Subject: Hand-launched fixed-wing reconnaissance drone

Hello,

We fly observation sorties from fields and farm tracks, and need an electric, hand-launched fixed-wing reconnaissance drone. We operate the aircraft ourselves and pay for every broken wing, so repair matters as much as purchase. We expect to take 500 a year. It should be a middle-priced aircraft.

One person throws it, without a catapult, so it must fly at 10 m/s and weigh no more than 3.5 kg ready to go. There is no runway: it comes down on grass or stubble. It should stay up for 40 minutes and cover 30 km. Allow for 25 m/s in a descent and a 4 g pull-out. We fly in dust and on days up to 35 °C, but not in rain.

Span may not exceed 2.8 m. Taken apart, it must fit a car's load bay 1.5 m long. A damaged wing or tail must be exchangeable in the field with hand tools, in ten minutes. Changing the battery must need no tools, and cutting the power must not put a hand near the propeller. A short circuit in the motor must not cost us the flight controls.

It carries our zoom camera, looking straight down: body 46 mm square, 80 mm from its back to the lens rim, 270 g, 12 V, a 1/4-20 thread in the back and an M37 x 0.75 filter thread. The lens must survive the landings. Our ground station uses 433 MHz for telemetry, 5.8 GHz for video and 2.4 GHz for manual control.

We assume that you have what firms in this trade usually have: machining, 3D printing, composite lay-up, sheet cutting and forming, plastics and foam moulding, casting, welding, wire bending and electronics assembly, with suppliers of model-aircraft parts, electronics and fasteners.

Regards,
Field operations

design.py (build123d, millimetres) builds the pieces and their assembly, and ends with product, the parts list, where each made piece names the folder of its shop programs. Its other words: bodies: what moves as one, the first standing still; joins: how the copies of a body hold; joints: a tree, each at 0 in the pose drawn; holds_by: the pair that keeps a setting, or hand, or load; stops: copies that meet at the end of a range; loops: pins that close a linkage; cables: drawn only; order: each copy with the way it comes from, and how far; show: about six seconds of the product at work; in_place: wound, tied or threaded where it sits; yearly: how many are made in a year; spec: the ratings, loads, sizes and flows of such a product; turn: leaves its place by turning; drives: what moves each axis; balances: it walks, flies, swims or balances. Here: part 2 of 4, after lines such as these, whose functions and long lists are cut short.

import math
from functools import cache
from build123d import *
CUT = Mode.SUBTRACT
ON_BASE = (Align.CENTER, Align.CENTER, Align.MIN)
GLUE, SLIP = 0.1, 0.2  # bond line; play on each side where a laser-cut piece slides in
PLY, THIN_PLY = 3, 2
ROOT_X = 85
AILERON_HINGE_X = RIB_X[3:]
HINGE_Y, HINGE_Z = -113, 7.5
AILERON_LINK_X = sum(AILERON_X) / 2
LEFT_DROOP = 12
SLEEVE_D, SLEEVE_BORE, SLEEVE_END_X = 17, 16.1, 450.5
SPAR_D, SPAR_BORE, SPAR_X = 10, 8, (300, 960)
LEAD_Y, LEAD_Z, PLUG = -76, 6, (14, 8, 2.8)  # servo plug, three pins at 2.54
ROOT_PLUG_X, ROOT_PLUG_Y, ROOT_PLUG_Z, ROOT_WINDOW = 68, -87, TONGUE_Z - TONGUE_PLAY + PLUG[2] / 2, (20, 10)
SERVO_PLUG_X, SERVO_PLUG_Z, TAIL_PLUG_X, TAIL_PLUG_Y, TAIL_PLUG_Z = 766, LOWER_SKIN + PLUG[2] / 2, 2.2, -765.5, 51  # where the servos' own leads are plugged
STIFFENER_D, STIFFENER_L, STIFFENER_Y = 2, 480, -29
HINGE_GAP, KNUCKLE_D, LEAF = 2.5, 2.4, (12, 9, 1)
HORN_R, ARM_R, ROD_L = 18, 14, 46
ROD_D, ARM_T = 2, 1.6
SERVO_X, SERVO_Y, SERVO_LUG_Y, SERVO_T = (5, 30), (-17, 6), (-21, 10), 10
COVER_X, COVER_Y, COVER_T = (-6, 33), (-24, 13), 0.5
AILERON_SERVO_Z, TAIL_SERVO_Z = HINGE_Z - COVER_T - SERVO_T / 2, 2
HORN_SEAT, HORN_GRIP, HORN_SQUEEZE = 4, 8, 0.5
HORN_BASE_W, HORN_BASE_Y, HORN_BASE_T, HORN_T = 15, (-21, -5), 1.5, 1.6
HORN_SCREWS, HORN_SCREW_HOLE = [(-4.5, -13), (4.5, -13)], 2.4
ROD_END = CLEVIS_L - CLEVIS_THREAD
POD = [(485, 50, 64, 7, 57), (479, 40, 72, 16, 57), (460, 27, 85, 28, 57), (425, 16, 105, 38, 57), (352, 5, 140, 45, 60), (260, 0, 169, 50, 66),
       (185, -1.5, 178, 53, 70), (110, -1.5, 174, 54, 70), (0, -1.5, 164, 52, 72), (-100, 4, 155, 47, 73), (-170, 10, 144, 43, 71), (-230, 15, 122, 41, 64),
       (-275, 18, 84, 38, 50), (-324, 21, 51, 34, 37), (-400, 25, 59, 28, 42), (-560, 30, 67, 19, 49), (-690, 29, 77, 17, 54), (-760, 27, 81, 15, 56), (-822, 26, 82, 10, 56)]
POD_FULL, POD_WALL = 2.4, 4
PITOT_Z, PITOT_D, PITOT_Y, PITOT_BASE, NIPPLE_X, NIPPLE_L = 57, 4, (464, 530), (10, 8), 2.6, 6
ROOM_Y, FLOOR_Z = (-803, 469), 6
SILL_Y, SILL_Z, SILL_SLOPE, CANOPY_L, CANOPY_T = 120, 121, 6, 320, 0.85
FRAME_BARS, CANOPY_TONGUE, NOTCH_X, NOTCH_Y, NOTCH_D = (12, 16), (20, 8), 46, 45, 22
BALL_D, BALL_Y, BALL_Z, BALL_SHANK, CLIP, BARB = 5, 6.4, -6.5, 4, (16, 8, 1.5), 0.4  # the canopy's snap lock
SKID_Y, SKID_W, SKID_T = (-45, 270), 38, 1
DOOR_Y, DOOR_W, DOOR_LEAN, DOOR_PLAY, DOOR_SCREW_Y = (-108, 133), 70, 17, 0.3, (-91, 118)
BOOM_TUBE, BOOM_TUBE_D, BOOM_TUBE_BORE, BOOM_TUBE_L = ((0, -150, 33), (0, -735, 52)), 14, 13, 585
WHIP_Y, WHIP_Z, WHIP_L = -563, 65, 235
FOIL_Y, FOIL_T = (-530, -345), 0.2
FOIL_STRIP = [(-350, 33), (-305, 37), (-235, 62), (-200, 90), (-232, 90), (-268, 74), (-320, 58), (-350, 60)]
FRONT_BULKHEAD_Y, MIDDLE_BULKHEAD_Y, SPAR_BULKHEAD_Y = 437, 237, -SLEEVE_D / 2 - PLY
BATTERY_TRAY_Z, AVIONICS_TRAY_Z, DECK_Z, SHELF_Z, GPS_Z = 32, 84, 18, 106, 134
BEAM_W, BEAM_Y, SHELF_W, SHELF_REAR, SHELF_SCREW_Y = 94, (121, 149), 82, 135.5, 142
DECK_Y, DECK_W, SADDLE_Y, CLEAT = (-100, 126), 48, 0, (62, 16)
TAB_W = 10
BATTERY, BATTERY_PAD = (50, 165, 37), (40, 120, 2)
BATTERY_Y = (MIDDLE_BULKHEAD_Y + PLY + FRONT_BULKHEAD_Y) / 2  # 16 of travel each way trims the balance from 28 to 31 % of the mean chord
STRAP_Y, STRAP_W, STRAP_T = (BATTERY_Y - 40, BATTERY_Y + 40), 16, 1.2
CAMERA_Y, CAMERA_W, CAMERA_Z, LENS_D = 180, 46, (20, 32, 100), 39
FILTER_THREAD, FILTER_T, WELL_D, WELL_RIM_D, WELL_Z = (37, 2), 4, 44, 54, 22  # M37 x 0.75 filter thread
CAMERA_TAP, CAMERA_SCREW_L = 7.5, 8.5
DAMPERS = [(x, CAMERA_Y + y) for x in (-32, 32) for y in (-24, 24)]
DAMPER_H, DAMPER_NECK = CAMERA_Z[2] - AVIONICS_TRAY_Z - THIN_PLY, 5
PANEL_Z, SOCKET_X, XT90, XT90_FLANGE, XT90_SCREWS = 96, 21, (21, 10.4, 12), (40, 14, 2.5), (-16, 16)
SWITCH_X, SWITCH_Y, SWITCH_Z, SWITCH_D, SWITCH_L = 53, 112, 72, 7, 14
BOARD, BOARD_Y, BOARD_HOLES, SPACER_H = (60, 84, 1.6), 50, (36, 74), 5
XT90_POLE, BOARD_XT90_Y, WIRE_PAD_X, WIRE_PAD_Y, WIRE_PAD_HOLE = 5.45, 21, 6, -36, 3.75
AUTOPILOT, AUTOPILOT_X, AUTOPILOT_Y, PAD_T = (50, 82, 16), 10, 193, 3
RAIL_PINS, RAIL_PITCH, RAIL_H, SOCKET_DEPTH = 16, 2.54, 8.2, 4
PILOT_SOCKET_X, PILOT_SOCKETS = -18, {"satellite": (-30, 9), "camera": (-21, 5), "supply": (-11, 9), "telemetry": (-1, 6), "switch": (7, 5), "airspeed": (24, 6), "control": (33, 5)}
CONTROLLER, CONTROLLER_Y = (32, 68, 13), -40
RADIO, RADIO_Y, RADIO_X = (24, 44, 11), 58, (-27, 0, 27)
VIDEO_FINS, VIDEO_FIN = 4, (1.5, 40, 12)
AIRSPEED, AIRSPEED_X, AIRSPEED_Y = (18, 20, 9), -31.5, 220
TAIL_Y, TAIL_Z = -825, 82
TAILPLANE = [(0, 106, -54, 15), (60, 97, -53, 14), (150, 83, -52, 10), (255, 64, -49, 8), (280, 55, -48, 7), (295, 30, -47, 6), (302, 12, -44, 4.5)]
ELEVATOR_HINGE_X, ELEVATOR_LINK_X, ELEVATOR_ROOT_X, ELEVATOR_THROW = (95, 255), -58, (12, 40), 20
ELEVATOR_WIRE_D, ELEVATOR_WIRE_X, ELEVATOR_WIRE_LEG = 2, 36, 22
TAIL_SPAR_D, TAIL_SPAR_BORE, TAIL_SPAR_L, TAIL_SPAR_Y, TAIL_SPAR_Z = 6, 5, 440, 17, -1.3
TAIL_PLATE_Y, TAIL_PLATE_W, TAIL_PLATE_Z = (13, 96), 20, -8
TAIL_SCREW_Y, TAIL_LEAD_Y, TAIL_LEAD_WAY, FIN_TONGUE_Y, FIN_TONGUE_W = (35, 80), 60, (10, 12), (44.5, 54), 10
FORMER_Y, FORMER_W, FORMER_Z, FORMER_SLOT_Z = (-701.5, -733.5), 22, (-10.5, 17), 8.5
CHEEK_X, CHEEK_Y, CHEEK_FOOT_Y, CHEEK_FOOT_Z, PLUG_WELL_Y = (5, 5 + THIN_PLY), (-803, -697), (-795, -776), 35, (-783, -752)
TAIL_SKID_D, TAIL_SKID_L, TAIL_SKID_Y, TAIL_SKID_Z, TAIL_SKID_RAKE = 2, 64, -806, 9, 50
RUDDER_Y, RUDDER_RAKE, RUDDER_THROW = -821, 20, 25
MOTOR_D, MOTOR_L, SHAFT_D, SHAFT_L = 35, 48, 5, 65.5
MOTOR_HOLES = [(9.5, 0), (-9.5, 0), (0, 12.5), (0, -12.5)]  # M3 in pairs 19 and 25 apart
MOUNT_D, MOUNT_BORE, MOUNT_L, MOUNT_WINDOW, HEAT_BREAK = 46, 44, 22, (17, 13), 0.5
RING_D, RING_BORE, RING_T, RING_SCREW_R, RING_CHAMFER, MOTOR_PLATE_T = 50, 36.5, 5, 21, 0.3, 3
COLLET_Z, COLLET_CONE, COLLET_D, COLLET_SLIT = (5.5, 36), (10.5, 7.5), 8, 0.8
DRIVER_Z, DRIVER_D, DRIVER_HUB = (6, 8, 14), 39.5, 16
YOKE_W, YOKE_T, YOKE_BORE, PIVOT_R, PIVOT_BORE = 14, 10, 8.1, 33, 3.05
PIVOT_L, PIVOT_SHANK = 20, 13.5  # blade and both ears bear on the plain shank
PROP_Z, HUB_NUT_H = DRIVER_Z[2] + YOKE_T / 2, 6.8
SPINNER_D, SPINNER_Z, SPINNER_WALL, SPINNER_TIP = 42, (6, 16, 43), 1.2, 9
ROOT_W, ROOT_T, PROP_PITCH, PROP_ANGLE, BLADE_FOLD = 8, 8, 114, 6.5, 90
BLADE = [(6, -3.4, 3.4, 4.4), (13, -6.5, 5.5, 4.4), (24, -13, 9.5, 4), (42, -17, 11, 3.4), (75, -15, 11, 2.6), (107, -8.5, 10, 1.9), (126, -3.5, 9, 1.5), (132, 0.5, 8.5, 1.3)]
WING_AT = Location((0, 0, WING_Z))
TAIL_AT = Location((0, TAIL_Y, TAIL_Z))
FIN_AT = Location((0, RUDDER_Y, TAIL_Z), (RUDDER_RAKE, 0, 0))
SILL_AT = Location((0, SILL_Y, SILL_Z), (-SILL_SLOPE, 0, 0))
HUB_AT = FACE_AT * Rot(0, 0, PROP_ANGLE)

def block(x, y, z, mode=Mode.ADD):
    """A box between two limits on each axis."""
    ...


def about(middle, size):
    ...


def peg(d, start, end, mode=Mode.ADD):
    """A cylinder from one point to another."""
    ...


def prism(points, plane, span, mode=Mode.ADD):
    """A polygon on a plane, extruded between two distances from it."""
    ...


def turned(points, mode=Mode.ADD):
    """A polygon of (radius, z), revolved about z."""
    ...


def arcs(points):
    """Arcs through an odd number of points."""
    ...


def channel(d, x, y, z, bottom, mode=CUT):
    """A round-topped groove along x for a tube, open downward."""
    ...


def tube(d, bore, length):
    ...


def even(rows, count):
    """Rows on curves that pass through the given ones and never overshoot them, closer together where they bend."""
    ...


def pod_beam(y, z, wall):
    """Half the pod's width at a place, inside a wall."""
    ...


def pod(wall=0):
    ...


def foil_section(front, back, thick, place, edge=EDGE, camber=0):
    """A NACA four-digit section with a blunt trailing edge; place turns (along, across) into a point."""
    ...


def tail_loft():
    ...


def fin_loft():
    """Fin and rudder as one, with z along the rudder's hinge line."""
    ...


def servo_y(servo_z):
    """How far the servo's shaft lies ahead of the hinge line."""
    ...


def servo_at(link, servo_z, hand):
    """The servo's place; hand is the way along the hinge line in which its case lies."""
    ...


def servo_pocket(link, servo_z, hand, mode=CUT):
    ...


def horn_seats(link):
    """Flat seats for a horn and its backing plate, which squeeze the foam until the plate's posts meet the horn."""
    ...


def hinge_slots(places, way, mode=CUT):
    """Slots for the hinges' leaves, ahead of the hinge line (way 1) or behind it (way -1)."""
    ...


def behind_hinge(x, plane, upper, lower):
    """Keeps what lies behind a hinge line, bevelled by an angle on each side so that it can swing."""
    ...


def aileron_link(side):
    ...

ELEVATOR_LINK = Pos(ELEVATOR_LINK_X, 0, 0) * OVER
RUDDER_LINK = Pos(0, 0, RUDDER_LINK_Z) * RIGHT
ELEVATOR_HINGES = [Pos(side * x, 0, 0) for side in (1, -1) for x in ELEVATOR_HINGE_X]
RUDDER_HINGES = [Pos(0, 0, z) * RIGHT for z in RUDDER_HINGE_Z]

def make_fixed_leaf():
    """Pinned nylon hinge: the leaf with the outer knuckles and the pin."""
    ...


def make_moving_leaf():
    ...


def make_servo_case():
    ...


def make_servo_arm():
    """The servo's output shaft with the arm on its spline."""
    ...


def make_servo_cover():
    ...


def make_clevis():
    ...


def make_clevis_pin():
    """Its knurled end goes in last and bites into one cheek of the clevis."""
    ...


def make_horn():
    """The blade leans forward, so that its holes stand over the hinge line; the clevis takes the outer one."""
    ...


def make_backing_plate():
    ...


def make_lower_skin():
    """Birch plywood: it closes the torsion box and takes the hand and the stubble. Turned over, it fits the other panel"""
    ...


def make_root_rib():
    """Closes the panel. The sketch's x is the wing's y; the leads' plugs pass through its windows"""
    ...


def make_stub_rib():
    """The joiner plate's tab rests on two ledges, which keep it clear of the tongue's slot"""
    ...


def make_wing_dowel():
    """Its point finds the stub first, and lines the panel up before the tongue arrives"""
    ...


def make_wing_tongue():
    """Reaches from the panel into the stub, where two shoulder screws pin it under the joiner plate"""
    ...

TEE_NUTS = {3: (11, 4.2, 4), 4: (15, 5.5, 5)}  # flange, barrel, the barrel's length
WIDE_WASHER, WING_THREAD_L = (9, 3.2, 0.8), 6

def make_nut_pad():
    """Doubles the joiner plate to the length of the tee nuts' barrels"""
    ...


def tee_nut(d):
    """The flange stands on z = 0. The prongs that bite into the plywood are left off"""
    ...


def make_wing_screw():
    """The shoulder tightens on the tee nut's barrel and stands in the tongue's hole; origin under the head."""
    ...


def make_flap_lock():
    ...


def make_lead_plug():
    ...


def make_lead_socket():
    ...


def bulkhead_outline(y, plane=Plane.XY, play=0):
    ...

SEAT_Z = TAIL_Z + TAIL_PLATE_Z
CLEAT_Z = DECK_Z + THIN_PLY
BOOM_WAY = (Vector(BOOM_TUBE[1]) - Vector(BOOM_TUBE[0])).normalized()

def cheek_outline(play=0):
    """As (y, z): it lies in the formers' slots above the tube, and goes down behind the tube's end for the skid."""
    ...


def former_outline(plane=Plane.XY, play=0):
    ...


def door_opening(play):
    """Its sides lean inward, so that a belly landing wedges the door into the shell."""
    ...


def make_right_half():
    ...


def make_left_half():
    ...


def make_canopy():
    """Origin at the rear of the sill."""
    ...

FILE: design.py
def make_canopy_frame():
    """Glued inside the canopy's rim. Its tongue goes under the nose's lip and its rear snaps down, so that no magnet is near the compass"""
    stations = [0.4 + (CANOPY_L - 0.8) * share for share in (0, 0.2, 0.4, 0.55, 0.7, 0.8, 0.88, 0.94, 1)]
    side = []
    for y in stations:
        top = (SILL_AT * Pos(0, y, THIN_PLY)).position
        side.append((pod_beam(top.Y, top.Z, CANOPY_T) - 0.03, y))
    window = [(x - 6, min(max(y, FRAME_BARS[0]), CANOPY_L - FRAME_BARS[1])) for x, y in (side[0], side[2], side[4], side[6], side[7])]
    with BuildPart() as frame:
        with BuildSketch():
            for points, mode in ((side, Mode.ADD), (window, CUT)):
                with BuildLine():
                    for way in (1, -1):
                        arcs([(way * x, y) for x, y in points])
                    for x, y in (points[0], points[-1]):
                        Line((-x, y), (x, y))
                make_face(mode=mode)
            with Locations((0, CANOPY_L)):
                RectangleRounded(CANOPY_TONGUE[0], 2 * CANOPY_TONGUE[1], 4)
            with Locations((0, BALL_Y)):
                Circle(BALL_SHANK / 2 + GLUE, mode=CUT)
        extrude(amount=THIN_PLY)
    return frame.part


BALL_AT = (SILL_AT * Pos(0, BALL_Y, BALL_Z)).position


def make_lock_ball():
    """Origin on the canopy frame's underside"""
    with BuildPart() as ball:
        turned([(0, THIN_PLY), (BALL_SHANK / 2, THIN_PLY), (BALL_SHANK / 2, 0), (BALL_SHANK, 0), (BALL_SHANK, -1), (1.5, -1), (1.5, BALL_Z), (0, BALL_Z)])
        with Locations((0, 0, BALL_Z)):
            Sphere(BALL_D / 2)
    return ball.part


def make_lock_clip():
    """Two sprung jaws shut over the ball; their barbs slope both ways, so that it comes off with about 13 N"""
    ball, gap = BALL_AT.Z - SHELF_Z, BALL_D / 2 + 0.05
    with BuildPart() as clip:
        block(about(0, CLIP[0]), about(0, CLIP[1]), (0, CLIP[2]))
        jaw = [(gap, CLIP[2]), (gap, ball + 0.7), (BALL_D / 2 - BARB, ball + 1.45), (gap + 0.4, ball + 3.4), (gap + 1.2, ball + 3.4), (gap + 1.2, CLIP[2])]
        for side in (1, -1):
            prism([(side * x, z) for x, z in jaw], Plane.XZ, about(0, CLIP[1]))
    return clip.part


def make_belly_door():
    """Cut from the pod's skin, with three saddles for the lower deck"""
    with BuildPart() as trough:
        add(pod(POD_WALL))
        block((-70, 70), (-300, POD[0][0]), (-10, FLOOR_Z), CUT)
        for y, length in ((SADDLE_Y, 6), *((y, CLEAT[1] + 2) for y in DOOR_SCREW_Y)):
            block((-70, 70), about(y, length), (0, DECK_Z), CUT)
    with BuildPart() as door:
        add(door_opening(DOOR_PLAY))
        add(pod(), mode=Mode.INTERSECT)
        block((-70, 70), (-300, POD[0][0]), (-10, SKID_T), CUT)
        add(trough.part, mode=CUT)
        for y in DOOR_SCREW_Y:
            peg(WIDE_WASHER[0] + 0.6, (0, y, 0), (0, y, CLEAT_Z), CUT)
    return door.part


def skid(side, nose, hole_y, hole_d, rim_d):
    """From three points of its right edge; the last one's end is rounded."""
    with BuildPart() as strip:
        with BuildSketch():
            with BuildLine():
                for way in (1, -1):
                    arcs([(way * x, y) for x, y in side])
                Line(side[0], (-side[0][0], side[0][1]))
                ThreePointArc(side[2], (0, side[2][1] + nose), (-side[2][0], side[2][1]))
            make_face()
            with Locations((0, hole_y)):
                Circle(rim_d / 2)
                Circle(hole_d / 2, mode=CUT)
        extrude(amount=SKID_T)
    return strip.part


def make_nose_skid():
    return skid([(SKID_W / 2, DOOR_Y[1]), (SKID_W / 2 - 2, 215), (10, SKID_Y[1])], 7, CAMERA_Y, WELL_D, WELL_RIM_D)


def make_door_skid():
    return skid([(SKID_W / 2, DOOR_Y[1] - 1), (SKID_W / 2 - 3, 30), (9, SKID_Y[0])], -7, DOOR_SCREW_Y[1], WIDE_WASHER[0] + 0.6, 2 * WIDE_WASHER[0])


def make_window():
    """A glass filter, screwed into the lens; it lies 15 up in the well, clear of the ground. Origin on the lens's rim"""
    bore = FILTER_THREAD[0] / 2 - 1.5
    with BuildPart() as window:
        turned([(0, -0.5), (bore, -0.5), (bore, FILTER_THREAD[1]), (FILTER_THREAD[0] / 2, FILTER_THREAD[1]), (FILTER_THREAD[0] / 2, 0), (LENS_D / 2, 0),
                (LENS_D / 2, -FILTER_T), (bore, -FILTER_T), (bore, -2.5), (0, -2.5)])
    return window.part


def make_lens_collar():
    """Closes the well round the lens against dust, and lets the camera float"""
    return tube(WELL_RIM_D, LENS_D - 1, PAD_T)


def make_foil_wrap():
    """Round the boom's root and up its right side; smooth"""
    with BuildPart() as zone:
        block((-40, 40), FOIL_Y, (0, 100))
        prism(FOIL_STRIP, Plane.YZ, (8, 60))
    with BuildPart() as wrap:
        add(pod(-FOIL_T))
        add(zone.part, mode=Mode.INTERSECT)
        add(pod(), mode=CUT)
    return wrap.part


def make_whip():
    with BuildPart() as whip:
        turned([(0, -6), (3, -6), (3, 0), (8, 0), (8, 12), (5, 18), (3.5, 20), (3, WHIP_L - 2), (2, WHIP_L), (0, WHIP_L)])
    return whip.part


def make_pitot():
    """Origin on the back of its base, where the two nipples stand"""
    length = PITOT_Y[1] - PITOT_Y[0]
    with BuildPart() as pitot:
        turned([(0, 0), (PITOT_BASE[0] / 2, 0), (PITOT_BASE[0] / 2, PITOT_BASE[1]), (PITOT_D / 2, PITOT_BASE[1]), (PITOT_D / 2, length - 4), (1, length), (0.75, length), (0.75, 2), (0, 2)])
        for x in (NIPPLE_X, -NIPPLE_X):
            peg(3, (x, 0, -NIPPLE_L), (x, 0, 0))
            peg(1.5, (x, 0, -NIPPLE_L), (x, 0, 1), CUT)
    return pitot.part


# ---------------------------------------------------------------- inner frame

BATTERY_TABS, AVIONICS_TABS, SHELF_TABS = (-12, 12), (-22, 22), (-4, 28)


def tab_slots(places, z):
    with BuildSketch() as slots:
        with Locations(*[(x, z + THIN_PLY / 2) for x in places]):
            Rectangle(TAB_W + 2 * SLIP, THIN_PLY + 2 * SLIP)
    extrude(slots.sketch, PLY, mode=CUT)


def windows(*rows):
    """Lightening holes and cable ways: x, y, width, height."""
    with BuildSketch() as holes:
        for x, y, width, height in rows:
            with Locations((x, y)):
                RectangleRounded(width, height, min(width, height, 16) / 2 - 0.5)
    extrude(holes.sketch, PLY, mode=CUT)


def make_front_bulkhead():
    """The battery's front stop. It is low: cooling air, hoses and the pitot tube pass over it."""
    with BuildPart() as bulkhead:
        extrude(bulkhead_outline(FRONT_BULKHEAD_Y), PLY)
        tab_slots(BATTERY_TABS, BATTERY_TRAY_Z)
    return bulkhead.part


def make_middle_bulkhead():
    """Carries the battery socket and the control receiver under the canopy."""
    with BuildPart() as bulkhead:
        extrude(bulkhead_outline(MIDDLE_BULKHEAD_Y), PLY)
        tab_slots(BATTERY_TABS, BATTERY_TRAY_Z)
        tab_slots(AVIONICS_TABS, AVIONICS_TRAY_Z)
        block((SHELF_TABS[0] - TAB_W, SHELF_TABS[1] + TAB_W), (SHELF_Z, SHELF_Z + 7), (0, PLY))
        tab_slots(SHELF_TABS, SHELF_Z)
        windows((0, 19, 46, 15), (0, 59.5, 80, 37))
        block(about(SOCKET_X, XT90[0] + 2 * SLIP), about(PANEL_Z, XT90[1] + 2 * SLIP), (0, PLY), CUT)
        for x in XT90_SCREWS:
            peg(3.4, (SOCKET_X + x, PANEL_Z, 0), (SOCKET_X + x, PANEL_Z, PLY), CUT)
    return bulkhead.part


def make_spar_bulkhead():
    """Glued to the joiner's sleeve, it hangs the pod from the wing; it arches over the belly door."""
    with BuildPart() as bulkhead:
        extrude(bulkhead_outline(SPAR_BULKHEAD_Y), PLY)
        tab_slots(AVIONICS_TABS, AVIONICS_TRAY_Z)
        arch = [(60, 0), (60, CLEAT_Z + 1), (31, CLEAT_Z + 1), (37, 45), (37, AVIONICS_TRAY_Z - 8)]
        prism([*arch, *[(-x, z) for x, z in arch[::-1]]], Plane.XY, (0, PLY), CUT)
        windows((0, 93, 68, 7))
    return bulkhead.part


def tray(side, tabs):
    """A tray between two bulkheads, from the points of its right edge, with two tabs at each end."""
    prism([*side, *[(-x, y) for x, y in side[::-1]]], Plane.XY, (0, THIN_PLY))
    for x in tabs:
        block(about(x, TAB_W), (side[0][1] - PLY, side[-1][1] + PLY), (0, THIN_PLY))


def make_battery_tray():
    with BuildPart() as part:
        tray([(32, MIDDLE_BULKHEAD_Y + PLY), (32, STRAP_Y[1] + 12), (22, FRONT_BULKHEAD_Y)], BATTERY_TABS)
        for y in STRAP_Y:
            for side in (1, -1):
                block((side * BATTERY[0] / 2, side * (BATTERY[0] / 2 + 2.5)), about(y, STRAP_W + 2), (0, THIN_PLY), CUT)
        windows((0, 260, 44, 26), (0, 415, 26, 26))
    return part.part


def make_avionics_tray():
    with BuildPart() as part:
        tray([(43, SPAR_BULKHEAD_Y + PLY), (45, MIDDLE_BULKHEAD_Y)], AVIONICS_TABS)
        block(about(0, CAMERA_W + 5), about(CAMERA_Y, CAMERA_W + 5), (0, THIN_PLY), CUT)
        windows((0, 13, 72, 30), (0, 117, 76, 60), (0, 222, 72, 20))
        for x, y in DAMPERS:
            peg(DAMPER_NECK, (x, y, 0), (x, y, THIN_PLY), CUT)
    return part.part


def make_hatch_beam():
    """Crosses the pod at the hatch's rear, for the canopy's clip and the autopilot shelf."""
    with BuildPart() as beam:
        block(about(0, BEAM_W), BEAM_Y, (0, PLY))
        peg(TEE_NUTS[3][1] + 2 * SLIP, (0, SHELF_SCREW_Y, 0), (0, SHELF_SCREW_Y, PLY), CUT)
        windows(*[(x, sum(BEAM_Y) / 2, 26, 14) for x in (-25, 25)])
    return beam.part


def make_autopilot_shelf():
    """Its tabs slide into the middle bulkhead and one screw holds it; it lifts out through the hatch, which frees the camera."""
    with BuildPart() as shelf:
        block(about(0, SHELF_W), (SHELF_REAR, MIDDLE_BULKHEAD_Y), (0, THIN_PLY))
        for x in SHELF_TABS:
            block(about(x, TAB_W), (MIDDLE_BULKHEAD_Y, MIDDLE_BULKHEAD_Y + PLY), (0, THIN_PLY))
        with BuildSketch():
            with Locations((0, SHELF_SCREW_Y + 2)):
                SlotCenterToCenter(4, TEE_NUTS[3][1] + 2 * SLIP, rotation=90)
        extrude(amount=THIN_PLY, mode=CUT)
        windows((AUTOPILOT_X - 3, AUTOPILOT_Y, 30, 52), (-26, 178, 16, 52))
    return shelf.part


BOARD_SCREWS = [(x * BOARD_HOLES[0] / 2, BOARD_Y + y * BOARD_HOLES[1] / 2) for x in (-1, 1) for y in (-1, 1)]


def make_lower_deck():
    """Glued to the belly door; it carries power board and motor controller, which come out with it."""
    with BuildPart() as deck:
        with BuildSketch():
            with Locations((0, sum(DECK_Y) / 2)):
                RectangleRounded(DECK_W, DECK_Y[1] - DECK_Y[0], 4)
            with Locations(*BOARD_SCREWS):
                Circle(1.7, mode=CUT)
            with Locations(*[(0, y) for y in DOOR_SCREW_Y]):
                Circle(TEE_NUTS[3][1] / 2 + 2 * SLIP, mode=CUT)
        extrude(amount=THIN_PLY)
        windows((0, BOARD_Y, 30, 48), (0, CONTROLLER_Y, 16, 44))
    return deck.part


def make_cleat():
    """Crosses the pod over each end of the belly door, with a tee nut for its screw."""
    with BuildPart() as cleat:
        with BuildSketch():
            Rectangle(*CLEAT)
            Circle(TEE_NUTS[3][1] / 2 + SLIP, mode=CUT)
        extrude(amount=PLY)
    return cleat.part


def make_camera_plate():
    """Floats on four dampers; the camera hangs from it by its 1/4-20 thread."""
    with BuildPart() as plate:
        with BuildSketch():
            RectangleRounded(76, 60, 6)
            with Locations(*[(x, y - CAMERA_Y) for x, y in DAMPERS]):
                Circle(DAMPER_NECK / 2, mode=CUT)
            Circle(3.3, mode=CUT)
        extrude(amount=THIN_PLY)
        windows((-19, 0, 16, 32), (19, 0, 16, 32))
    return plate.part


def make_damper():
    neck, top = DAMPER_NECK / 2, DAMPER_H + THIN_PLY
    with BuildPart() as damper:
        with BuildSketch(Plane.XZ):
            with BuildLine():
                Polyline((4, 0), (neck, 0), (neck, -THIN_PLY), (4, -THIN_PLY), (3, -THIN_PLY - 1.5), (1.2, -THIN_PLY - 1.5),
                         (1.2, top + 1.5), (3, top + 1.5), (4, top), (neck, top), (neck, DAMPER_H), (4, DAMPER_H))
                ThreePointArc((4, DAMPER_H), (6.5, DAMPER_H / 2), (4, 0))
            make_face()
        revolve(axis=Axis.Z)
    return damper.part


def make_camera():
    """Origin on its back, at the 1/4-20 thread; it looks down."""
    lens, front = CAMERA_Z[0] - CAMERA_Z[2], CAMERA_Z[1] - CAMERA_Z[2]
    with BuildPart() as camera:
        block(about(0, CAMERA_W), about(0, CAMERA_W), (front, 0))
        fillet(camera.edges().filter_by(Axis.Z), 4)
        peg(LENS_D, (0, 0, lens), (0, 0, front))
        peg(FILTER_THREAD[0], (0, 0, lens), (0, 0, lens + FILTER_THREAD[1] + 1), CUT)
        peg(6.35, (0, 0, -CAMERA_TAP), (0, 0, 0), CUT)
        block((-8, 8), (-CAMERA_W / 2, 3 - CAMERA_W / 2), (-12, -7), CUT)  # supply, serial control and video
    return camera.part


def make_camera_screw():
    with BuildPart() as screw:
        turned([(0, -CAMERA_SCREW_L), (2.6, -CAMERA_SCREW_L), (3.175, 0.5 - CAMERA_SCREW_L), (3.175, 0), (6.5, 0), (6.5, 2), (5.5, 2.8), (0, 2.8)])
        block((-7, 7), (-0.7, 0.7), (1.5, 3), CUT)
    return screw.part


def unit(size, radius=2, sockets=()):
    """A bought electronic unit, standing on z = 0. sockets: x, end (1 front, -1 rear) and width of each keyed socket."""
    with BuildPart() as part:
        Box(*size, align=ON_BASE)
        fillet(part.edges().filter_by(Axis.Z), radius)
        for x, end, width in sockets:
            block(about(x, width), (end * size[1] / 2, end * (size[1] / 2 - 4)), about(size[2] / 2, 4), CUT)
    return part.part


def make_autopilot():
    """The servo rail, 16 columns of three pins, is in its rear end, the other sockets in its top, and USB in its right side."""
    width, length, height = AUTOPILOT
    with BuildPart() as part:
        add(unit(AUTOPILOT, 4))
        block(about(0, RAIL_PINS * RAIL_PITCH + 0.4), (-length / 2, SOCKET_DEPTH - length / 2), about(height / 2, RAIL_H), CUT)
        for y, size in PILOT_SOCKETS.values():
            block(about(PILOT_SOCKET_X, 4), about(y, size), (height - SOCKET_DEPTH, height), CUT)
        block((width / 2 - 5, width / 2), about(20, 8), about(height / 2 + 2, 3), CUT)
    return part.part


def make_airspeed_sensor():
    """Two 1/8 inch barbs point forward; the socket is in its top."""
    with BuildPart() as part:
        add(unit(AIRSPEED, 1))
        block(about(0, 4), about(-3, 6), (AIRSPEED[2] - SOCKET_DEPTH, AIRSPEED[2]), CUT)
        for x in (NIPPLE_X, -NIPPLE_X):
            peg(3.2, (x, 0, AIRSPEED[2] / 2), (x, AIRSPEED[1] / 2 + NIPPLE_L, AIRSPEED[2] / 2))
    return part.part


def make_controller():
    with BuildPart() as part:
        add(unit(CONTROLLER, 3))
        for x in range(-10, 11, 4):
            block(about(x, 2), (-CONTROLLER[1] / 2 + 8, CONTROLLER[1] / 2 - 18), (CONTROLLER[2] - 3, CONTROLLER[2]), CUT)
    return part.part


def make_video_transmitter():
    """Its fins run fore and aft, along the slow stream of air in the pod"""
    with BuildPart() as part:
        add(unit(RADIO, 2, [(0, 1, 10)]))
        with Locations((0, 0, RADIO[2])), GridLocations((RADIO[0] - VIDEO_FIN[0]) / (VIDEO_FINS - 1), 0, VIDEO_FINS, 1):
            Box(*VIDEO_FIN, align=ON_BASE)
    return part.part


def make_autopilot_pad():
    with BuildPart() as pad:
        with BuildSketch():
            RectangleRounded(AUTOPILOT[0] - 4, AUTOPILOT[1] - 6, 4)
            RectangleRounded(AUTOPILOT[0] - 26, AUTOPILOT[1] - 30, 4, mode=CUT)
        extrude(amount=PAD_T)
    return pad.part


def make_strap():
    """Origin under the battery tray."""
    height = THIN_PLY + BATTERY_PAD[2] + BATTERY[2]
    with BuildPart() as strap:
        with BuildSketch(Plane.XZ):
            with Locations((0, height / 2)):
                RectangleRounded(BATTERY[0] + 2 * STRAP_T, height + 2 * STRAP_T, STRAP_T)
                Rectangle(BATTERY[0], height, mode=CUT)
        extrude(amount=STRAP_W / 2, both=True)
    return strap.part


def xt90_outline():
    """The XT90 key: two corners are cut off."""
    w, h = XT90[0] / 2 - 1, XT90[1] / 2 - 1
    return [(-w, -h), (w - 2.5, -h), (w, 2.5 - h), (w, h - 2.5), (w - 2.5, h), (-w, h)]


def make_battery_socket():
    """Panel socket with two screw ears; z = 0 is the bulkhead's front."""
    with BuildPart() as socket:
        block(about(0, XT90[0]), about(0, XT90[1]), (-XT90[2], 0))
        with BuildSketch():
            RectangleRounded(*XT90_FLANGE[:2], 4)
            with Locations(*[(x, 0) for x in XT90_SCREWS]):
                Circle(1.7, mode=CUT)
        extrude(amount=XT90_FLANGE[2])
        prism(xt90_outline(), Plane.XY, (-7, XT90_FLANGE[2]), CUT)
    return socket.part


def make_battery_plug():
    with BuildPart() as plug:
        block(about(0, XT90[0]), about(0, XT90[1]), (XT90_FLANGE[2], XT90_FLANGE[2] + XT90[2]))
        prism(xt90_outline(), Plane.XY, (-6.5, XT90_FLANGE[2]))
    return plug.part


def make_arming_switch():
    """Lit push switch in the pod's left side; z = 0 is its seat."""
    with BuildPart() as switch:
        turned([(0, -SWITCH_L), (SWITCH_D / 2, -SWITCH_L), (SWITCH_D / 2, 0), (SWITCH_D / 2 + 2, 0), (SWITCH_D / 2 + 2, 1.5), (2.5, 1.5), (2.5, 3.5), (0, 3.5)])
    return switch.part


def make_power_board():
    with BuildPart() as board:
        with BuildSketch():
            Rectangle(*BOARD[:2])
            with GridLocations(*BOARD_HOLES, 2, 2):
                Circle(1.6, mode=CUT)
            with Locations((WIRE_PAD_X, WIRE_PAD_Y), (-WIRE_PAD_X, WIRE_PAD_Y)):  # the motor controller's leads are soldered in here
                Circle(WIRE_PAD_HOLE / 2, mode=CUT)
        extrude(amount=BOARD[2])
    return board.part


# ---------------------------------------------------------------- tail

def make_tailplane():
    with BuildPart() as tailplane:
        add(tail_loft())
        block((-310, 310), (-60, HINGE_GAP / 2), (-20, 20), CUT)
        hinge_slots(ELEVATOR_HINGES, 1)
        # top: servo pocket, the slot for the fin's tongue, and a groove and a shaft that pass the servos' plugs
        servo_pocket(ELEVATOR_LINK, TAIL_SERVO_Z, 1)
        block(about(0, FIN_TONGUE_W + 2 * GLUE), (FIN_TONGUE_Y[0] - GLUE, TAIL_LEAD_Y + TAIL_LEAD_WAY[1] / 2), (TAIL_PLATE_Z + PLY - 1, 10), CUT)
        block((ELEVATOR_LINK_X + SERVO_X[1] - 4, -1), about(TAIL_LEAD_Y - 1, PLUG[1] + 1), (1, 10), CUT)
        # underside: tail plate, tee nuts and spar
        block(about(0, TAIL_PLATE_W + 2 * GLUE), (TAIL_PLATE_Y[0] - GLUE, TAIL_PLATE_Y[1] + GLUE), (-20, TAIL_PLATE_Z + PLY), CUT)
        for y in TAIL_SCREW_Y:
            peg(TEE_NUTS[3][0] + 0.6, (0, y, -20), (0, y, TAIL_PLATE_Z + PLY + 3.5), CUT)
        channel(TAIL_SPAR_D + GLUE, about(0, TAIL_SPAR_L + 1), TAIL_SPAR_Y, TAIL_SPAR_Z, -20)
    return tailplane.part


def elevator_half(side):
    with BuildPart() as half:
        add(tail_loft())
        behind_hinge((0, 310) if side > 0 else (-310, 0), Plane.YZ, ELEVATOR_THROW + 2, ELEVATOR_THROW + 2)
        prism([(-side, 1), (side * ELEVATOR_ROOT_X[0], 1), (side * ELEVATOR_ROOT_X[0], -5), (side * (ELEVATOR_ROOT_X[1] + 4), -60), (-side, -60)], Plane.XY, (-20, 20), CUT)
        hinge_slots(ELEVATOR_HINGES, -1)
        add(elevator_wire_seat(side), mode=CUT)
        if side * ELEVATOR_LINK_X > 0:
            horn_seats(ELEVATOR_LINK)
    return half.part


def elevator_wire_seat(side):
    with BuildPart() as seat:
        peg(ELEVATOR_WIRE_D + GLUE, (side * ELEVATOR_WIRE_X, 0, 0), (side * ELEVATOR_WIRE_X, -ELEVATOR_WIRE_LEG - 0.5, 0))
        block((side * (ELEVATOR_WIRE_X - 6), side * (ELEVATOR_WIRE_X + 1.5)), (-5.5, 0), about(0, ELEVATOR_WIRE_D + 0.4))
    return seat.part


def make_right_elevator():
    return elevator_half(1)


def make_left_elevator():
    return elevator_half(-1)


ELEVATOR_WIRE_R = 4


def make_elevator_joiner():
    with BuildPart() as wire:
        with BuildLine() as path:
            FilletPolyline((-ELEVATOR_WIRE_X, -ELEVATOR_WIRE_LEG), (-ELEVATOR_WIRE_X, 0), (ELEVATOR_WIRE_X, 0), (ELEVATOR_WIRE_X, -ELEVATOR_WIRE_LEG), radius=ELEVATOR_WIRE_R)
        with BuildSketch(Plane.XZ.offset(ELEVATOR_WIRE_LEG)):
            with Locations((-ELEVATOR_WIRE_X, 0)):
                Circle(ELEVATOR_WIRE_D / 2)
        sweep(path=path.line)
    return wire.part


TAIL_IN_FIN = FIN_AT.inverse() * TAIL_AT
RUDDER_PLANE = Plane(origin=(0, 0, 0), x_dir=(0, 1, 0), z_dir=(0, 0, 1))


def fin_pockets():
    """Servo pocket and lead groove in the fin's right side; the groove is deep enough to pass the plug on edge."""
    with BuildPart() as pockets:
        servo_pocket(RUDDER_LINK, TAIL_SERVO_Z, 1, Mode.ADD)
        with Locations(TAIL_IN_FIN):
            block((-PLUG[1] / 2, 12), about(TAIL_LEAD_Y - 1, 4), (0, 26))
            block((0.5, 12), (TAIL_LEAD_Y - 14, TAIL_LEAD_Y + 1), (22, 34))
    return pockets.part


def make_fin():
    """Origin where the rudder's hinge line meets the tailplane; its toe rests on the boom."""
    front = TAILPLANE[0][1]
    with BuildPart() as saddle:
        extrude(Face(foil_section(*TAILPLANE[0][1:], lambda y, h: (-15, y, h))), 30, dir=(1, 0, 0))
        block((-15, 15), (-100, front + GLUE), (-100, 0.5))
        block((-15, 15), (-100, 200), (-100, TAIL_PLATE_Z))
        block(about(0, FIN_TONGUE_W), FIN_TONGUE_Y, (TAIL_PLATE_Z + PLY, 20), CUT)
    with BuildPart() as fin:
        add(fin_loft())
        block((-20, 20), (-150, HINGE_GAP / 2), (-150, 300), CUT)
        with Locations(TAIL_IN_FIN):
            add(saddle.part, mode=CUT)
        hinge_slots(RUDDER_HINGES, 1)
        add(fin_pockets(), mode=CUT)
    return fin.part


def make_rudder():
    with BuildPart() as rudder:
        add(fin_loft())
        behind_hinge((-100, 260), RUDDER_PLANE, RUDDER_THROW + 2, RUDDER_THROW + 2)
        block((-20, 20), (-12, 0), (-8, 10), CUT)  # the elevator's joiner passes here
        hinge_slots(RUDDER_HINGES, -1)
        horn_seats(RUDDER_LINK)
    return rudder.part


def tail_plate(side, hole, way_y, way):
    """From the points of its right edge, with the two screws' holes and a way for the plugs."""
    with BuildPart() as plate:
        prism([*side, *[(-x, y) for x, y in side[::-1]]], Plane.XY, (0, PLY))
        for y in TAIL_SCREW_Y:
            peg(hole, (0, y, 0), (0, y, PLY), CUT)
        block(about(0, way[0]), about(way_y, way[1]), (0, PLY), CUT)
    return plate.part


def make_tail_plate():
    """Glued into the tailplane, with two tee nuts"""
    return tail_plate([(TAIL_PLATE_W / 2, y) for y in TAIL_PLATE_Y], TEE_NUTS[3][1] + 2 * SLIP, TAIL_LEAD_Y, TAIL_LEAD_WAY)


def make_tail_seat():
    """The top of the tail frame; the tail screws bear on its underside, and the plugs are stowed in its well"""
    side = [(9, TAIL_PLATE_Y[0]), (12, TAIL_PLATE_Y[1]), (CHEEK_X[1], TAIL_PLATE_Y[1]), (CHEEK_X[1], CHEEK_Y[1] - TAIL_Y)]
    return tail_plate(side, TEE_NUTS[3][1] + 4 * SLIP, sum(PLUG_WELL_Y) / 2 - TAIL_Y, (2 * (CHEEK_X[1] + GLUE), PLUG_WELL_Y[1] - PLUG_WELL_Y[0]))


def make_tail_former():
    """Two are bonded on the boom's tube, and take the cheeks in their slots"""
    with BuildPart() as former:
        extrude(former_outline(), PLY)
        peg(BOOM_TUBE_D + 2 * GLUE, (0, 0, 0), (0, 0, PLY), CUT)
        for side in (1, -1):
            block(about(side * sum(CHEEK_X) / 2, THIN_PLY + 2 * GLUE), (FORMER_SLOT_Z, FORMER_Z[1]), (0, PLY), CUT)
    return former.part

def make_tail_cheek():
    """Carries the seat by a tab and the skid in a slot. The sketch's x is the aircraft's y"""
    with BuildPart() as cheek:
        prism(cheek_outline(), Plane.XY, (0, THIN_PLY))
        block((PLUG_WELL_Y[0] + SLIP, PLUG_WELL_Y[1] - SLIP), (SEAT_Z - PLY, SEAT_Z - SLIP), (0, THIN_PLY))
        with Locations(Location((TAIL_SKID_Y, TAIL_SKID_Z), TAIL_SKID_RAKE)):
            block((0, TAIL_SKID_L), about(0, TAIL_SKID_D + GLUE), (0, THIN_PLY), CUT)
    return cheek.part


TAIL_SKID_R = sum(CHEEK_X) / 2


def make_tail_skid():
    """A hairpin of spring wire, origin at its tip: up to 14 degrees nose up it meets the ground before the rudder"""
    with BuildPart() as wire:
        with BuildLine() as path:
            Line((-TAIL_SKID_R, TAIL_SKID_L), (-TAIL_SKID_R, TAIL_SKID_R))
            ThreePointArc((-TAIL_SKID_R, TAIL_SKID_R), (0, 0), (TAIL_SKID_R, TAIL_SKID_R))
            Line((TAIL_SKID_R, TAIL_SKID_R), (TAIL_SKID_R, TAIL_SKID_L))
        with BuildSketch(Plane.XZ.offset(-TAIL_SKID_L)):
            with Locations((-TAIL_SKID_R, 0)):
                Circle(TAIL_SKID_D / 2)
        sweep(path=path.line)
    return wire.part


# ---------------------------------------------------------------- propeller drive

MOTOR_BASE = 7
MOTOR_VENT_R, MOTOR_VENT_D = 12.5, 5
AIRWAY_W, RING_TAP = 6, 6.5
RING_WAYS = [*[(middle, 19, 44) for middle in (0, 90, 180)], (270, 20, 24)]  # middle, radius and angle: three for air, one for the wires
PLATE_WINDOW_R, PLATE_WINDOW_ANGLE, PLATE_WINDOW_W = 19.25, 36, 5
RING_SCREWS = [(x * RING_SCREW_R / math.sqrt(2), y * RING_SCREW_R / math.sqrt(2)) for x, y in ((1, 1), (-1, 1), (-1, -1), (1, -1))]


def arc_slot(radius, middle, angle, width, mode=Mode.ADD):
    SlotArc(Edge.make_circle(radius, start_angle=middle - angle / 2, end_angle=middle + angle / 2), width, mode=mode)


def make_motor_mount():
    """A thin sleeve, bonded into the nacelle, and a ring with four tapped lugs. The motor comes out aft through it.
    Its wires leave by the window, and the sleeve's wall keeps them off the bell"""
    with BuildPart() as mount:
        turned([(RING_BORE / 2, 0), (MOUNT_BORE / 2, 0), (MOUNT_BORE / 2, -MOUNT_L), (MOUNT_D / 2 - 0.4, -MOUNT_L), (MOUNT_D / 2, 0.4 - MOUNT_L), (MOUNT_D / 2, 0),
                (RING_D / 2, 0), (RING_D / 2, RING_T), (RING_BORE / 2, RING_T)])
        chamfer([edge for edge in mount.edges().filter_by(GeomType.CIRCLE) if edge.radius > RING_D / 2 - 0.1], RING_CHAMFER)
        for middle, radius, angle in RING_WAYS:
            with BuildSketch():
                arc_slot(radius, middle, angle, AIRWAY_W)
            extrude(amount=RING_T, mode=CUT)
        with BuildSketch(Plane.XZ):
            with Locations((0, -MOUNT_WINDOW[1] / 2)):
                RectangleRounded(*MOUNT_WINDOW, AIRWAY_W / 2)
        extrude(amount=RING_D / 2, mode=CUT)
        for x, y in RING_SCREWS:
            peg(3, (x, y, RING_T - RING_TAP), (x, y, RING_T), CUT)
            peg(2.5, (x, y, RING_T - RING_TAP - 1.5), (x, y, RING_T), CUT)
    return mount.part


def make_motor_plate():
    """Closes the nacelle and carries the motor; the cooling air leaves through its windows."""
    with BuildPart() as plate:
        with BuildSketch():
            Circle(RING_D / 2)
            Circle(4, mode=CUT)
            with Locations(*MOTOR_HOLES, *RING_SCREWS):
                Circle(1.7, mode=CUT)
            with PolarLocations(MOTOR_VENT_R, 4, 45):
                Circle(MOTOR_VENT_D / 2, mode=CUT)
            for middle in range(0, 360, 90):
                arc_slot(PLATE_WINDOW_R, middle, PLATE_WINDOW_ANGLE, PLATE_WINDOW_W, CUT)
        extrude(amount=MOTOR_PLATE_T)
    return plate.part


def make_motor_stator():
    """Base, bearing tube with its two ball bearings, and the wound core; the mounting face is z = 0."""
    with BuildPart() as stator:
        turned([(SHAFT_D / 2 + 0.02, 0), (MOTOR_D / 2 - 2, 0), (MOTOR_D / 2, -2), (MOTOR_D / 2, -MOTOR_BASE), (7, -MOTOR_BASE), (7, -10), (12.5, -10), (14, -13),
                (14, -39), (12.5, -42), (6, -42), (6, -43.9), (SHAFT_D / 2 + 0.02, -43.9), (SHAFT_D / 2 + 0.02, -39), (4, -39), (4, -5), (SHAFT_D / 2 + 0.02, -5)])
        for x, y in MOTOR_HOLES:
            peg(3, (x, y, -6), (x, y, 0), CUT)
        with PolarLocations(MOTOR_VENT_R, 4, 45):
            peg(MOTOR_VENT_D, (0, 0, -MOTOR_BASE), (0, 0, 0), CUT)
    return stator.part


def make_motor_rotor():
    """Bell with its magnets, and the shaft."""
    with BuildPart() as rotor:
        turned([(0, SHAFT_L - MOTOR_L), (SHAFT_D / 2 - 0.6, SHAFT_L - MOTOR_L), (SHAFT_D / 2, SHAFT_L - MOTOR_L - 0.6), (SHAFT_D / 2, -44), (14.4, -44), (14.4, -MOTOR_BASE - 1),
                (MOTOR_D / 2, -MOTOR_BASE - 1), (MOTOR_D / 2, -45), (MOTOR_D / 2 - 3, -MOTOR_L), (0, -MOTOR_L)])
        with PolarLocations(10, 5):
            peg(6, (0, 0, -MOTOR_L), (0, 0, -44), CUT)
    return rotor.part


COLLET_BORE_L, COLLET_SLIT_L, SPINNER_TAP = SHAFT_L - MOTOR_L - COLLET_Z[0], 11, 9
COLLET_THREAD_Z, RELIEF_W, RELIEF_D = 23.5, 2.5, 6.3


def collet_r(z):
    return (COLLET_CONE[0] - (COLLET_CONE[0] - COLLET_D) * (z - COLLET_Z[0]) / COLLET_CONE[1]) / 2


def make_collet():
    """It goes on until the bore's floor meets the shaft's end. The nut draws its slit cone into the driver, which shuts it on the shaft;
    the thread is M8 left-hand, so that the propeller's drag tightens the nut"""
    low, high = COLLET_Z
    with BuildPart() as collet:
        turned([(SHAFT_D / 2 + 0.3, low), (COLLET_CONE[0] / 2, low), (COLLET_D / 2, low + COLLET_CONE[1]), (COLLET_D / 2, COLLET_THREAD_Z - RELIEF_W),
                (RELIEF_D / 2, COLLET_THREAD_Z - RELIEF_W), (RELIEF_D / 2, COLLET_THREAD_Z), (COLLET_D / 2, COLLET_THREAD_Z), (COLLET_D / 2, high - 0.8), (COLLET_D / 2 - 0.8, high),
                (1.5, high), (1.5, high - SPINNER_TAP), (1.25, high - SPINNER_TAP), (1.25, low + COLLET_BORE_L), (SHAFT_D / 2, low + COLLET_BORE_L), (SHAFT_D / 2, low + 0.3)])
        block((-6, 6), about(0, COLLET_SLIT), (low, low + COLLET_SLIT_L), CUT)
    return collet.part


DRIVER_BORE = 8.3
DRIVER_CONE_Z = COLLET_Z[0] + COLLET_CONE[1] * (COLLET_CONE[0] - DRIVER_BORE) / (COLLET_CONE[0] - COLLET_D)


def make_driver():
    low, step, high = DRIVER_Z
    with BuildPart() as driver:
        turned([(collet_r(low), low), (DRIVER_D / 2, low), (DRIVER_D / 2, step - 0.4), (DRIVER_D / 2 - 0.4, step), (DRIVER_HUB / 2, step), (DRIVER_HUB / 2, high),
                (DRIVER_BORE / 2, high), (DRIVER_BORE / 2, DRIVER_CONE_Z)])
    return driver.part


YOKE_SLOT_W, YOKE_SLOT_X = ROOT_W + 0.3, PIVOT_R - ROOT_T / 2 - 0.15


def make_yoke():
    """The floor of each slot stops its blade both ways: open on the heel, folded on the back."""
    with BuildPart() as yoke:
        with BuildSketch(Plane.XZ):
            SlotCenterToCenter(2 * PIVOT_R, YOKE_T)
            with GridLocations(2 * PIVOT_R, 0, 2, 1):
                Circle(PIVOT_BORE / 2, mode=CUT)
        extrude(amount=YOKE_W / 2, both=True)
        for side in (1, -1):
            block((side * YOKE_SLOT_X, side * 50), about(0, YOKE_SLOT_W), (-10, 10), CUT)
        peg(YOKE_BORE, (0, 0, -10), (0, 0, 10), CUT)
    return yoke.part


SPINNER_HEAD_Z, SPINNER_NOTCH = 38.5, (YOKE_W + 0.6, PROP_Z + YOKE_T / 2 + 0.5)
SPINNER_ARC = [(SPINNER_D / 2, SPINNER_Z[1]), (16.5, 31), (SPINNER_TIP / 2, SPINNER_Z[2])]
SPINNER_INSIDE = [(SPINNER_D / 2 - SPINNER_WALL, SPINNER_Z[0]), (SPINNER_D / 2 - SPINNER_WALL, SPINNER_Z[1] + 1), (18.5, 23.5), (15.5, 30), (10.8, COLLET_Z[1])]


def make_spinner():
    with BuildPart() as spinner:
        with BuildSketch(Plane.XZ):
            with BuildLine():
                ThreePointArc(*SPINNER_ARC)
                Polyline(SPINNER_ARC[2], (3, SPINNER_Z[2]), (3, SPINNER_HEAD_Z), (1.7, SPINNER_HEAD_Z), (1.7, COLLET_Z[1]), *SPINNER_INSIDE[::-1], (SPINNER_D / 2, SPINNER_Z[0]), SPINNER_ARC[0])
            make_face()
        revolve(axis=Axis.Z)
        block((-30, 30), about(0, SPINNER_NOTCH[0]), (0, SPINNER_NOTCH[1]), CUT)
    return spinner.part


def blade_point(x, along, across):
    """A point of the section at x, set at the pitch angle. The leading edge is -y and forward, -z."""
    angle = math.atan(PROP_PITCH / (2 * math.pi * (PIVOT_R + x)))
    return x, along * math.cos(angle) + across * math.sin(angle), along * math.sin(angle) - across * math.cos(angle)


def make_blade():
    """13 x 4.5 inch, clockwise from behind: 25 N of static thrust at 10,000 rpm and 47 A. Origin on the pivot; the standard root, 8 wide."""
    half = ROOT_T / 2
    with BuildPart() as blade:
        add(Solid.make_loft([foil_section(front, back, thick, lambda u, h: blade_point(x, u, h), 0.8, 0.03 * (back - front)) for x, front, back, thick in even(BLADE, 16)]))
        with BuildSketch(Plane.XZ):
            with BuildLine():
                Polyline((0, half), (7, half), (11, 2.8), (11, -2.8), (7, -half), (-half, -half), (-half, 0))
                RadiusArc((-half, 0), (0, half), half)
            make_face()
        extrude(amount=ROOT_W / 2, both=True)
        for side in (1, -1):  # cored from both sides
            with BuildSketch(Plane(origin=(6.4, 0, side * 1.4), x_dir=(1, 0, 0), z_dir=(0, 0, side))):
                RectangleRounded(5, 3.6, 1.2)
            extrude(amount=half, taper=-2, mode=CUT)
        peg(PIVOT_BORE, (0, -ROOT_W, 0), (0, ROOT_W, 0), CUT)
    return blade.part


# ---------------------------------------------------------------- standard parts

def screw(d, length, head_d, head_h, dome=0.0, point=0.0):
    """Origin under the head; the shank points to -z."""
    tip = [(0.2, -length), (d / 2, point - length)] if point else [(0.38 * d, -length), (d / 2, 0.12 * d - length)]
    with BuildPart() as part:
        turned([(0, -length), *tip, (d / 2, 0), (head_d / 2, 0), (head_d / 2, head_h * (0.35 if dome else 0.9)), (head_d * (dome or 0.9) / 2, head_h), (0, head_h)])
        with BuildSketch(Plane.XY.offset(head_h)):
            RegularPolygon(0.32 * d + 0.1, 6, major_radius=False)
        extrude(amount=-0.55 * head_h, mode=CUT)
    return part.part


def threaded_rod(d, length):
    with BuildPart() as part:
        turned([(0, -length), (0.38 * d, -length), (d / 2, 0.12 * d - length), (d / 2, 0), (0, 0)])
    return part.part


def nut(d, flats, height, collar=0.0):
    with BuildPart() as part:
        with BuildSketch():
            RegularPolygon(flats / 2, 6, major_radius=False)
        extrude(amount=height)
        if collar:
            Cylinder(flats / 2 - 0.2, collar, align=ON_BASE)
        peg(d, (0, 0, 0), (0, 0, 10), CUT)
    return part.part


# ---------------------------------------------------------------- places

def linkage(link, servo_z, hand, angle=0):
    """Places of one control run, with the surface turned by an angle about the link's x."""
    surface = link * Rot(angle, 0, 0)
    shaft = Vector(servo_y(servo_z), servo_z)
    pin = Vector(-math.sin(math.radians(angle)), math.cos(math.radians(angle))) * HORN_R
    to_pin = pin - shaft
    swing = math.degrees(math.atan2(to_pin.Y, to_pin.X) % math.tau - math.acos((ARM_R ** 2 + to_pin.length ** 2 - ROD_L ** 2) / (2 * ARM_R * to_pin.length))) - 90
    eye = shaft + Vector(-math.sin(math.radians(swing)), math.cos(math.radians(swing))) * ARM_R
    slope = math.degrees(math.atan2(eye.Y - pin.Y, eye.X - pin.X))
    over = Rot(0, 90 - 90 * hand, 0)
    rod = link * Pos(0, pin.X, pin.Y) * Rot(slope, 0, 0)
    return {"link": link, "case": servo_at(link, servo_z, hand),
            "arm": link * Pos(0, shaft.X, shaft.Y) * Rot(swing, 0, 0) * Rot(0, 0, 90 - 90 * hand),
            "cover": link * Pos(0, shaft.X, shaft.Y + SERVO_T / 2 + COVER_T / 2) * over * Pos(0, 0, -COVER_T / 2),
            "rod": rod, "clevises": (rod, rod * Pos(0, ROD_L, 0) * Rot(0, 0, 180)),
            "horn": surface * Pos(0, 0, HORN_SEAT), "backing": surface * Pos(0, 0, HORN_SEAT - HORN_GRIP),
            "screws": [surface * Pos(x, y, HORN_SEAT + HORN_BASE_T) for x, y in HORN_SCREWS]}


RUNS = {"right aileron": linkage(WING_AT * aileron_link(1), AILERON_SERVO_Z, 1),
        "left aileron": linkage(WING_AT * aileron_link(-1), AILERON_SERVO_Z, -1, -LEFT_DROOP),
        "elevator": linkage(TAIL_AT * ELEVATOR_LINK, TAIL_SERVO_Z, 1),
        "rudder": linkage(FIN_AT * RUDDER_LINK, TAIL_SERVO_Z, 1)}
AILERON_AT = {1: WING_AT * Pos(AILERON_LINK_X, HINGE_Y, HINGE_Z), -1: WING_AT * Pos(-AILERON_LINK_X, HINGE_Y, HINGE_Z) * Rot(LEFT_DROOP, 0, 0)}
TAIL_HINGES = [TAIL_AT * place for place in ELEVATOR_HINGES] + [FIN_AT * place for place in RUDDER_HINGES]
FIXED_LEAVES = [WING_AT * Pos(side * x, HINGE_Y, HINGE_Z) for side in (1, -1) for x in AILERON_HINGE_X] + TAIL_HINGES
MOVING_LEAVES = [AILERON_AT[side] * Pos(side * (x - AILERON_LINK_X), 0, 0) for side in (1, -1) for x in AILERON_HINGE_X] + TAIL_HINGES
BLADES = [HUB_AT * Rot(0, 0, turn) * Pos(PIVOT_R, 0, PROP_Z) for turn in (0, 180)]
SIDES = (1, -1)
ACROSS, FORWARD, UPRIGHT, OVERTURNED = Location(Plane.YZ), Rot(-90, 0, 0), Rot(90, 0, 0), Rot(0, 180, 0)
BOARD_Z = DECK_Z + THIN_PLY + SPACER_H
PANEL_Y = MIDDLE_BULKHEAD_Y + PLY
BATTERY_Z, SHELF_TOP = BATTERY_TRAY_Z + THIN_PLY + BATTERY_PAD[2], SHELF_Z + THIN_PLY
TAIL_PLUG_WAY = Vector(0, -1, 1).normalized()


def outward(side, x, y, z):
    """In the wing, with z pointing to the tip on that side."""
    return WING_AT * Pos(side * x, y, z) * Rot(0, 90 * side, 0)


def flat(side, x, y, z):
    """In the wing; on the left the piece is turned over about y."""
    return WING_AT * Pos(side * x, y, z) * Rot(0, 90 - 90 * side, 0)


SERVO_PLUGS = [*[flat(side, SERVO_PLUG_X, LEAD_Y, SERVO_PLUG_Z) for side in SIDES],
               *[Location(Plane(origin=(side * TAIL_PLUG_X, TAIL_PLUG_Y, TAIL_PLUG_Z), x_dir=TAIL_PLUG_WAY, z_dir=(1, 0, 0))) for side in (-1, 1)]]
ROOT_PLUGS = [flat(side, ROOT_PLUG_X, ROOT_PLUG_Y, ROOT_PLUG_Z) for side in SIDES]

if __name__ == "__main__":
    root_rib, stub_rib, lower_skin, tongue, flap_lock = make_root_rib(), make_stub_rib(), make_lower_skin(), make_wing_tongue(), make_flap_lock()
    sleeve, spar, dowel = tube(SLEEVE_D, SLEEVE_BORE, SLEEVE_END_X - ROOT_X), tube(SPAR_D, SPAR_BORE, SPAR_X[1] - SPAR_X[0]), make_wing_dowel()
    stiffener, lead_plug, lead_socket = tube(STIFFENER_D, 0, STIFFENER_L), make_lead_plug(), make_lead_socket()
    fixed_leaf, moving_leaf, case, arm, cover = make_fixed_leaf(), make_moving_leaf(), make_servo_case(), make_servo_arm(), make_servo_cover()
    pushrod, rod_nut, clevis, pin, horn, backing = threaded_rod(ROD_D, ROD_L - 2 * ROD_END), nut(2, 4, 1.6), make_clevis(), make_clevis_pin(), make_horn(), make_backing_plate()
    horn_screw, wing_screw, m3_screw, board_screw = screw(2.2, 9.5, 4.2, 1.8, 0.67, 1.76), make_wing_screw(), screw(3, 8, 5.7, 1.65, 0.45), screw(3, 14, 5.7, 1.65, 0.45)
    pivot_screw, lock_nut, spacer, wide_washer = screw(3, PIVOT_L, 5.5, 3), nut(3, 5.5, 2.4, 4), tube(6, 3.2, SPACER_H), tube(*WIDE_WASHER)
    cleat, nut_pad, former, cheek, socket_screw, heat_washer = make_cleat(), make_nut_pad(), make_tail_former(), make_tail_cheek(), screw(3, 12, 5.7, 1.65, 0.45), tube(7, 3.2, HEAT_BREAK)
    wing_nut, m3_tee_nut, damper, strap, blade = tee_nut(4), tee_nut(3), make_damper(), make_strap(), make_blade()
    assembly = Compound(children=[
        Location() * make_left_half(),  # Left fuselage half
        Location() * make_right_half(),  # Right fuselage half
        SILL_AT * make_canopy(),  # Canopy
        SILL_AT * make_canopy_frame(),  # Canopy frame
        SILL_AT * Pos(0, BALL_Y, 0) * make_lock_ball(),  # Lock ball
        Pos(0, BALL_AT.Y, SHELF_Z) * make_lock_clip(),  # Lock clip
        Pos(0, 0, SHELF_Z - PLY) * make_hatch_beam(),  # Hatch beam
        Location() * make_nose_skid(),  # Nose skid
        Location() * make_belly_door(),  # Belly door
        Location() * make_door_skid(),  # Door skid
        *[Pos(0, y, CLEAT_Z) * cleat for y in DOOR_SCREW_Y],  # Cleat
        *[Pos(0, y, CLEAT_Z + PLY) * m3_tee_nut for y in DOOR_SCREW_Y],  # Door tee nut
        *[Pos(0, y, DECK_Z) * OVERTURNED * wide_washer for y in DOOR_SCREW_Y],  # Door washer
        *[Pos(0, y, DECK_Z - WIDE_WASHER[2]) * OVERTURNED * m3_screw for y in DOOR_SCREW_Y],  # Door screw
        Pos(0, CAMERA_Y, CAMERA_Z[0]) * make_window(),  # Camera window
        Pos(0, CAMERA_Y, WELL_Z) * make_lens_collar(),  # Lens collar
        Location() * make_foil_wrap(),  # Foil wrap
        Location(Plane(origin=Vector(BOOM_TUBE[0]) + BOOM_WAY * 2.5, z_dir=BOOM_WAY)) * tube(BOOM_TUBE_D, BOOM_TUBE_BORE, BOOM_TUBE_L),  # Boom tube
        Pos(0, WHIP_Y, WHIP_Z) * make_whip(),  # Whip aerial
        Pos(0, PITOT_Y[0], PITOT_Z) * FORWARD * Rot(0, 0, 90) * make_pitot(),  # Pitot tube
        Pos(0, FRONT_BULKHEAD_Y + PLY, 0) * UPRIGHT * make_front_bulkhead(),  # Front bulkhead
        Pos(0, MIDDLE_BULKHEAD_Y + PLY, 0) * UPRIGHT * make_middle_bulkhead(),  # Middle bulkhead
        Pos(0, SPAR_BULKHEAD_Y + PLY, 0) * UPRIGHT * make_spar_bulkhead(),  # Spar bulkhead
        Pos(0, 0, BATTERY_TRAY_Z) * make_battery_tray(),  # Battery tray
        Pos(0, 0, AVIONICS_TRAY_Z) * make_avionics_tray(),  # Avionics tray
        Pos(0, 0, DECK_Z) * make_lower_deck(),  # Lower deck
        Pos(0, BATTERY_Y, BATTERY_TRAY_Z + THIN_PLY) * unit(BATTERY_PAD),  # Battery pad
        Pos(0, BATTERY_Y, BATTERY_Z) * unit(BATTERY, 3),  # Battery
        *[Pos(0, y, BATTERY_TRAY_Z) * strap for y in STRAP_Y],  # Battery strap
        Pos(SOCKET_X, PANEL_Y, PANEL_Z) * FORWARD * make_battery_socket(),  # Battery socket
        *[Pos(SOCKET_X + x, PANEL_Y + XT90_FLANGE[2], PANEL_Z) * FORWARD * socket_screw for x in XT90_SCREWS],  # Socket screw
        *[Pos(SOCKET_X + x, MIDDLE_BULKHEAD_Y, PANEL_Z) * UPRIGHT * lock_nut for x in XT90_SCREWS],  # Socket nut
        Pos(SOCKET_X, PANEL_Y, PANEL_Z) * FORWARD * make_battery_plug(),  # Battery plug
        Pos(-SWITCH_X, SWITCH_Y, SWITCH_Z) * Rot(0, -90, 0) * make_arming_switch(),  # Arming switch
        Pos(0, CAMERA_Y, CAMERA_Z[2]) * make_camera(),  # Camera
        Pos(0, CAMERA_Y, CAMERA_Z[2]) * make_camera_plate(),  # Camera plate
        Pos(0, CAMERA_Y, CAMERA_Z[2] + THIN_PLY) * make_camera_screw(),  # Camera screw
        *[Pos(x, y, AVIONICS_TRAY_Z + THIN_PLY) * damper for x, y in DAMPERS],  # Camera damper
        Pos(0, 0, SHELF_Z) * make_autopilot_shelf(),  # Autopilot shelf
        Pos(0, SHELF_SCREW_Y, SHELF_Z - PLY) * OVERTURNED * m3_tee_nut,  # Shelf tee nut
        Pos(0, SHELF_SCREW_Y, SHELF_TOP) * wide_washer,  # Shelf washer
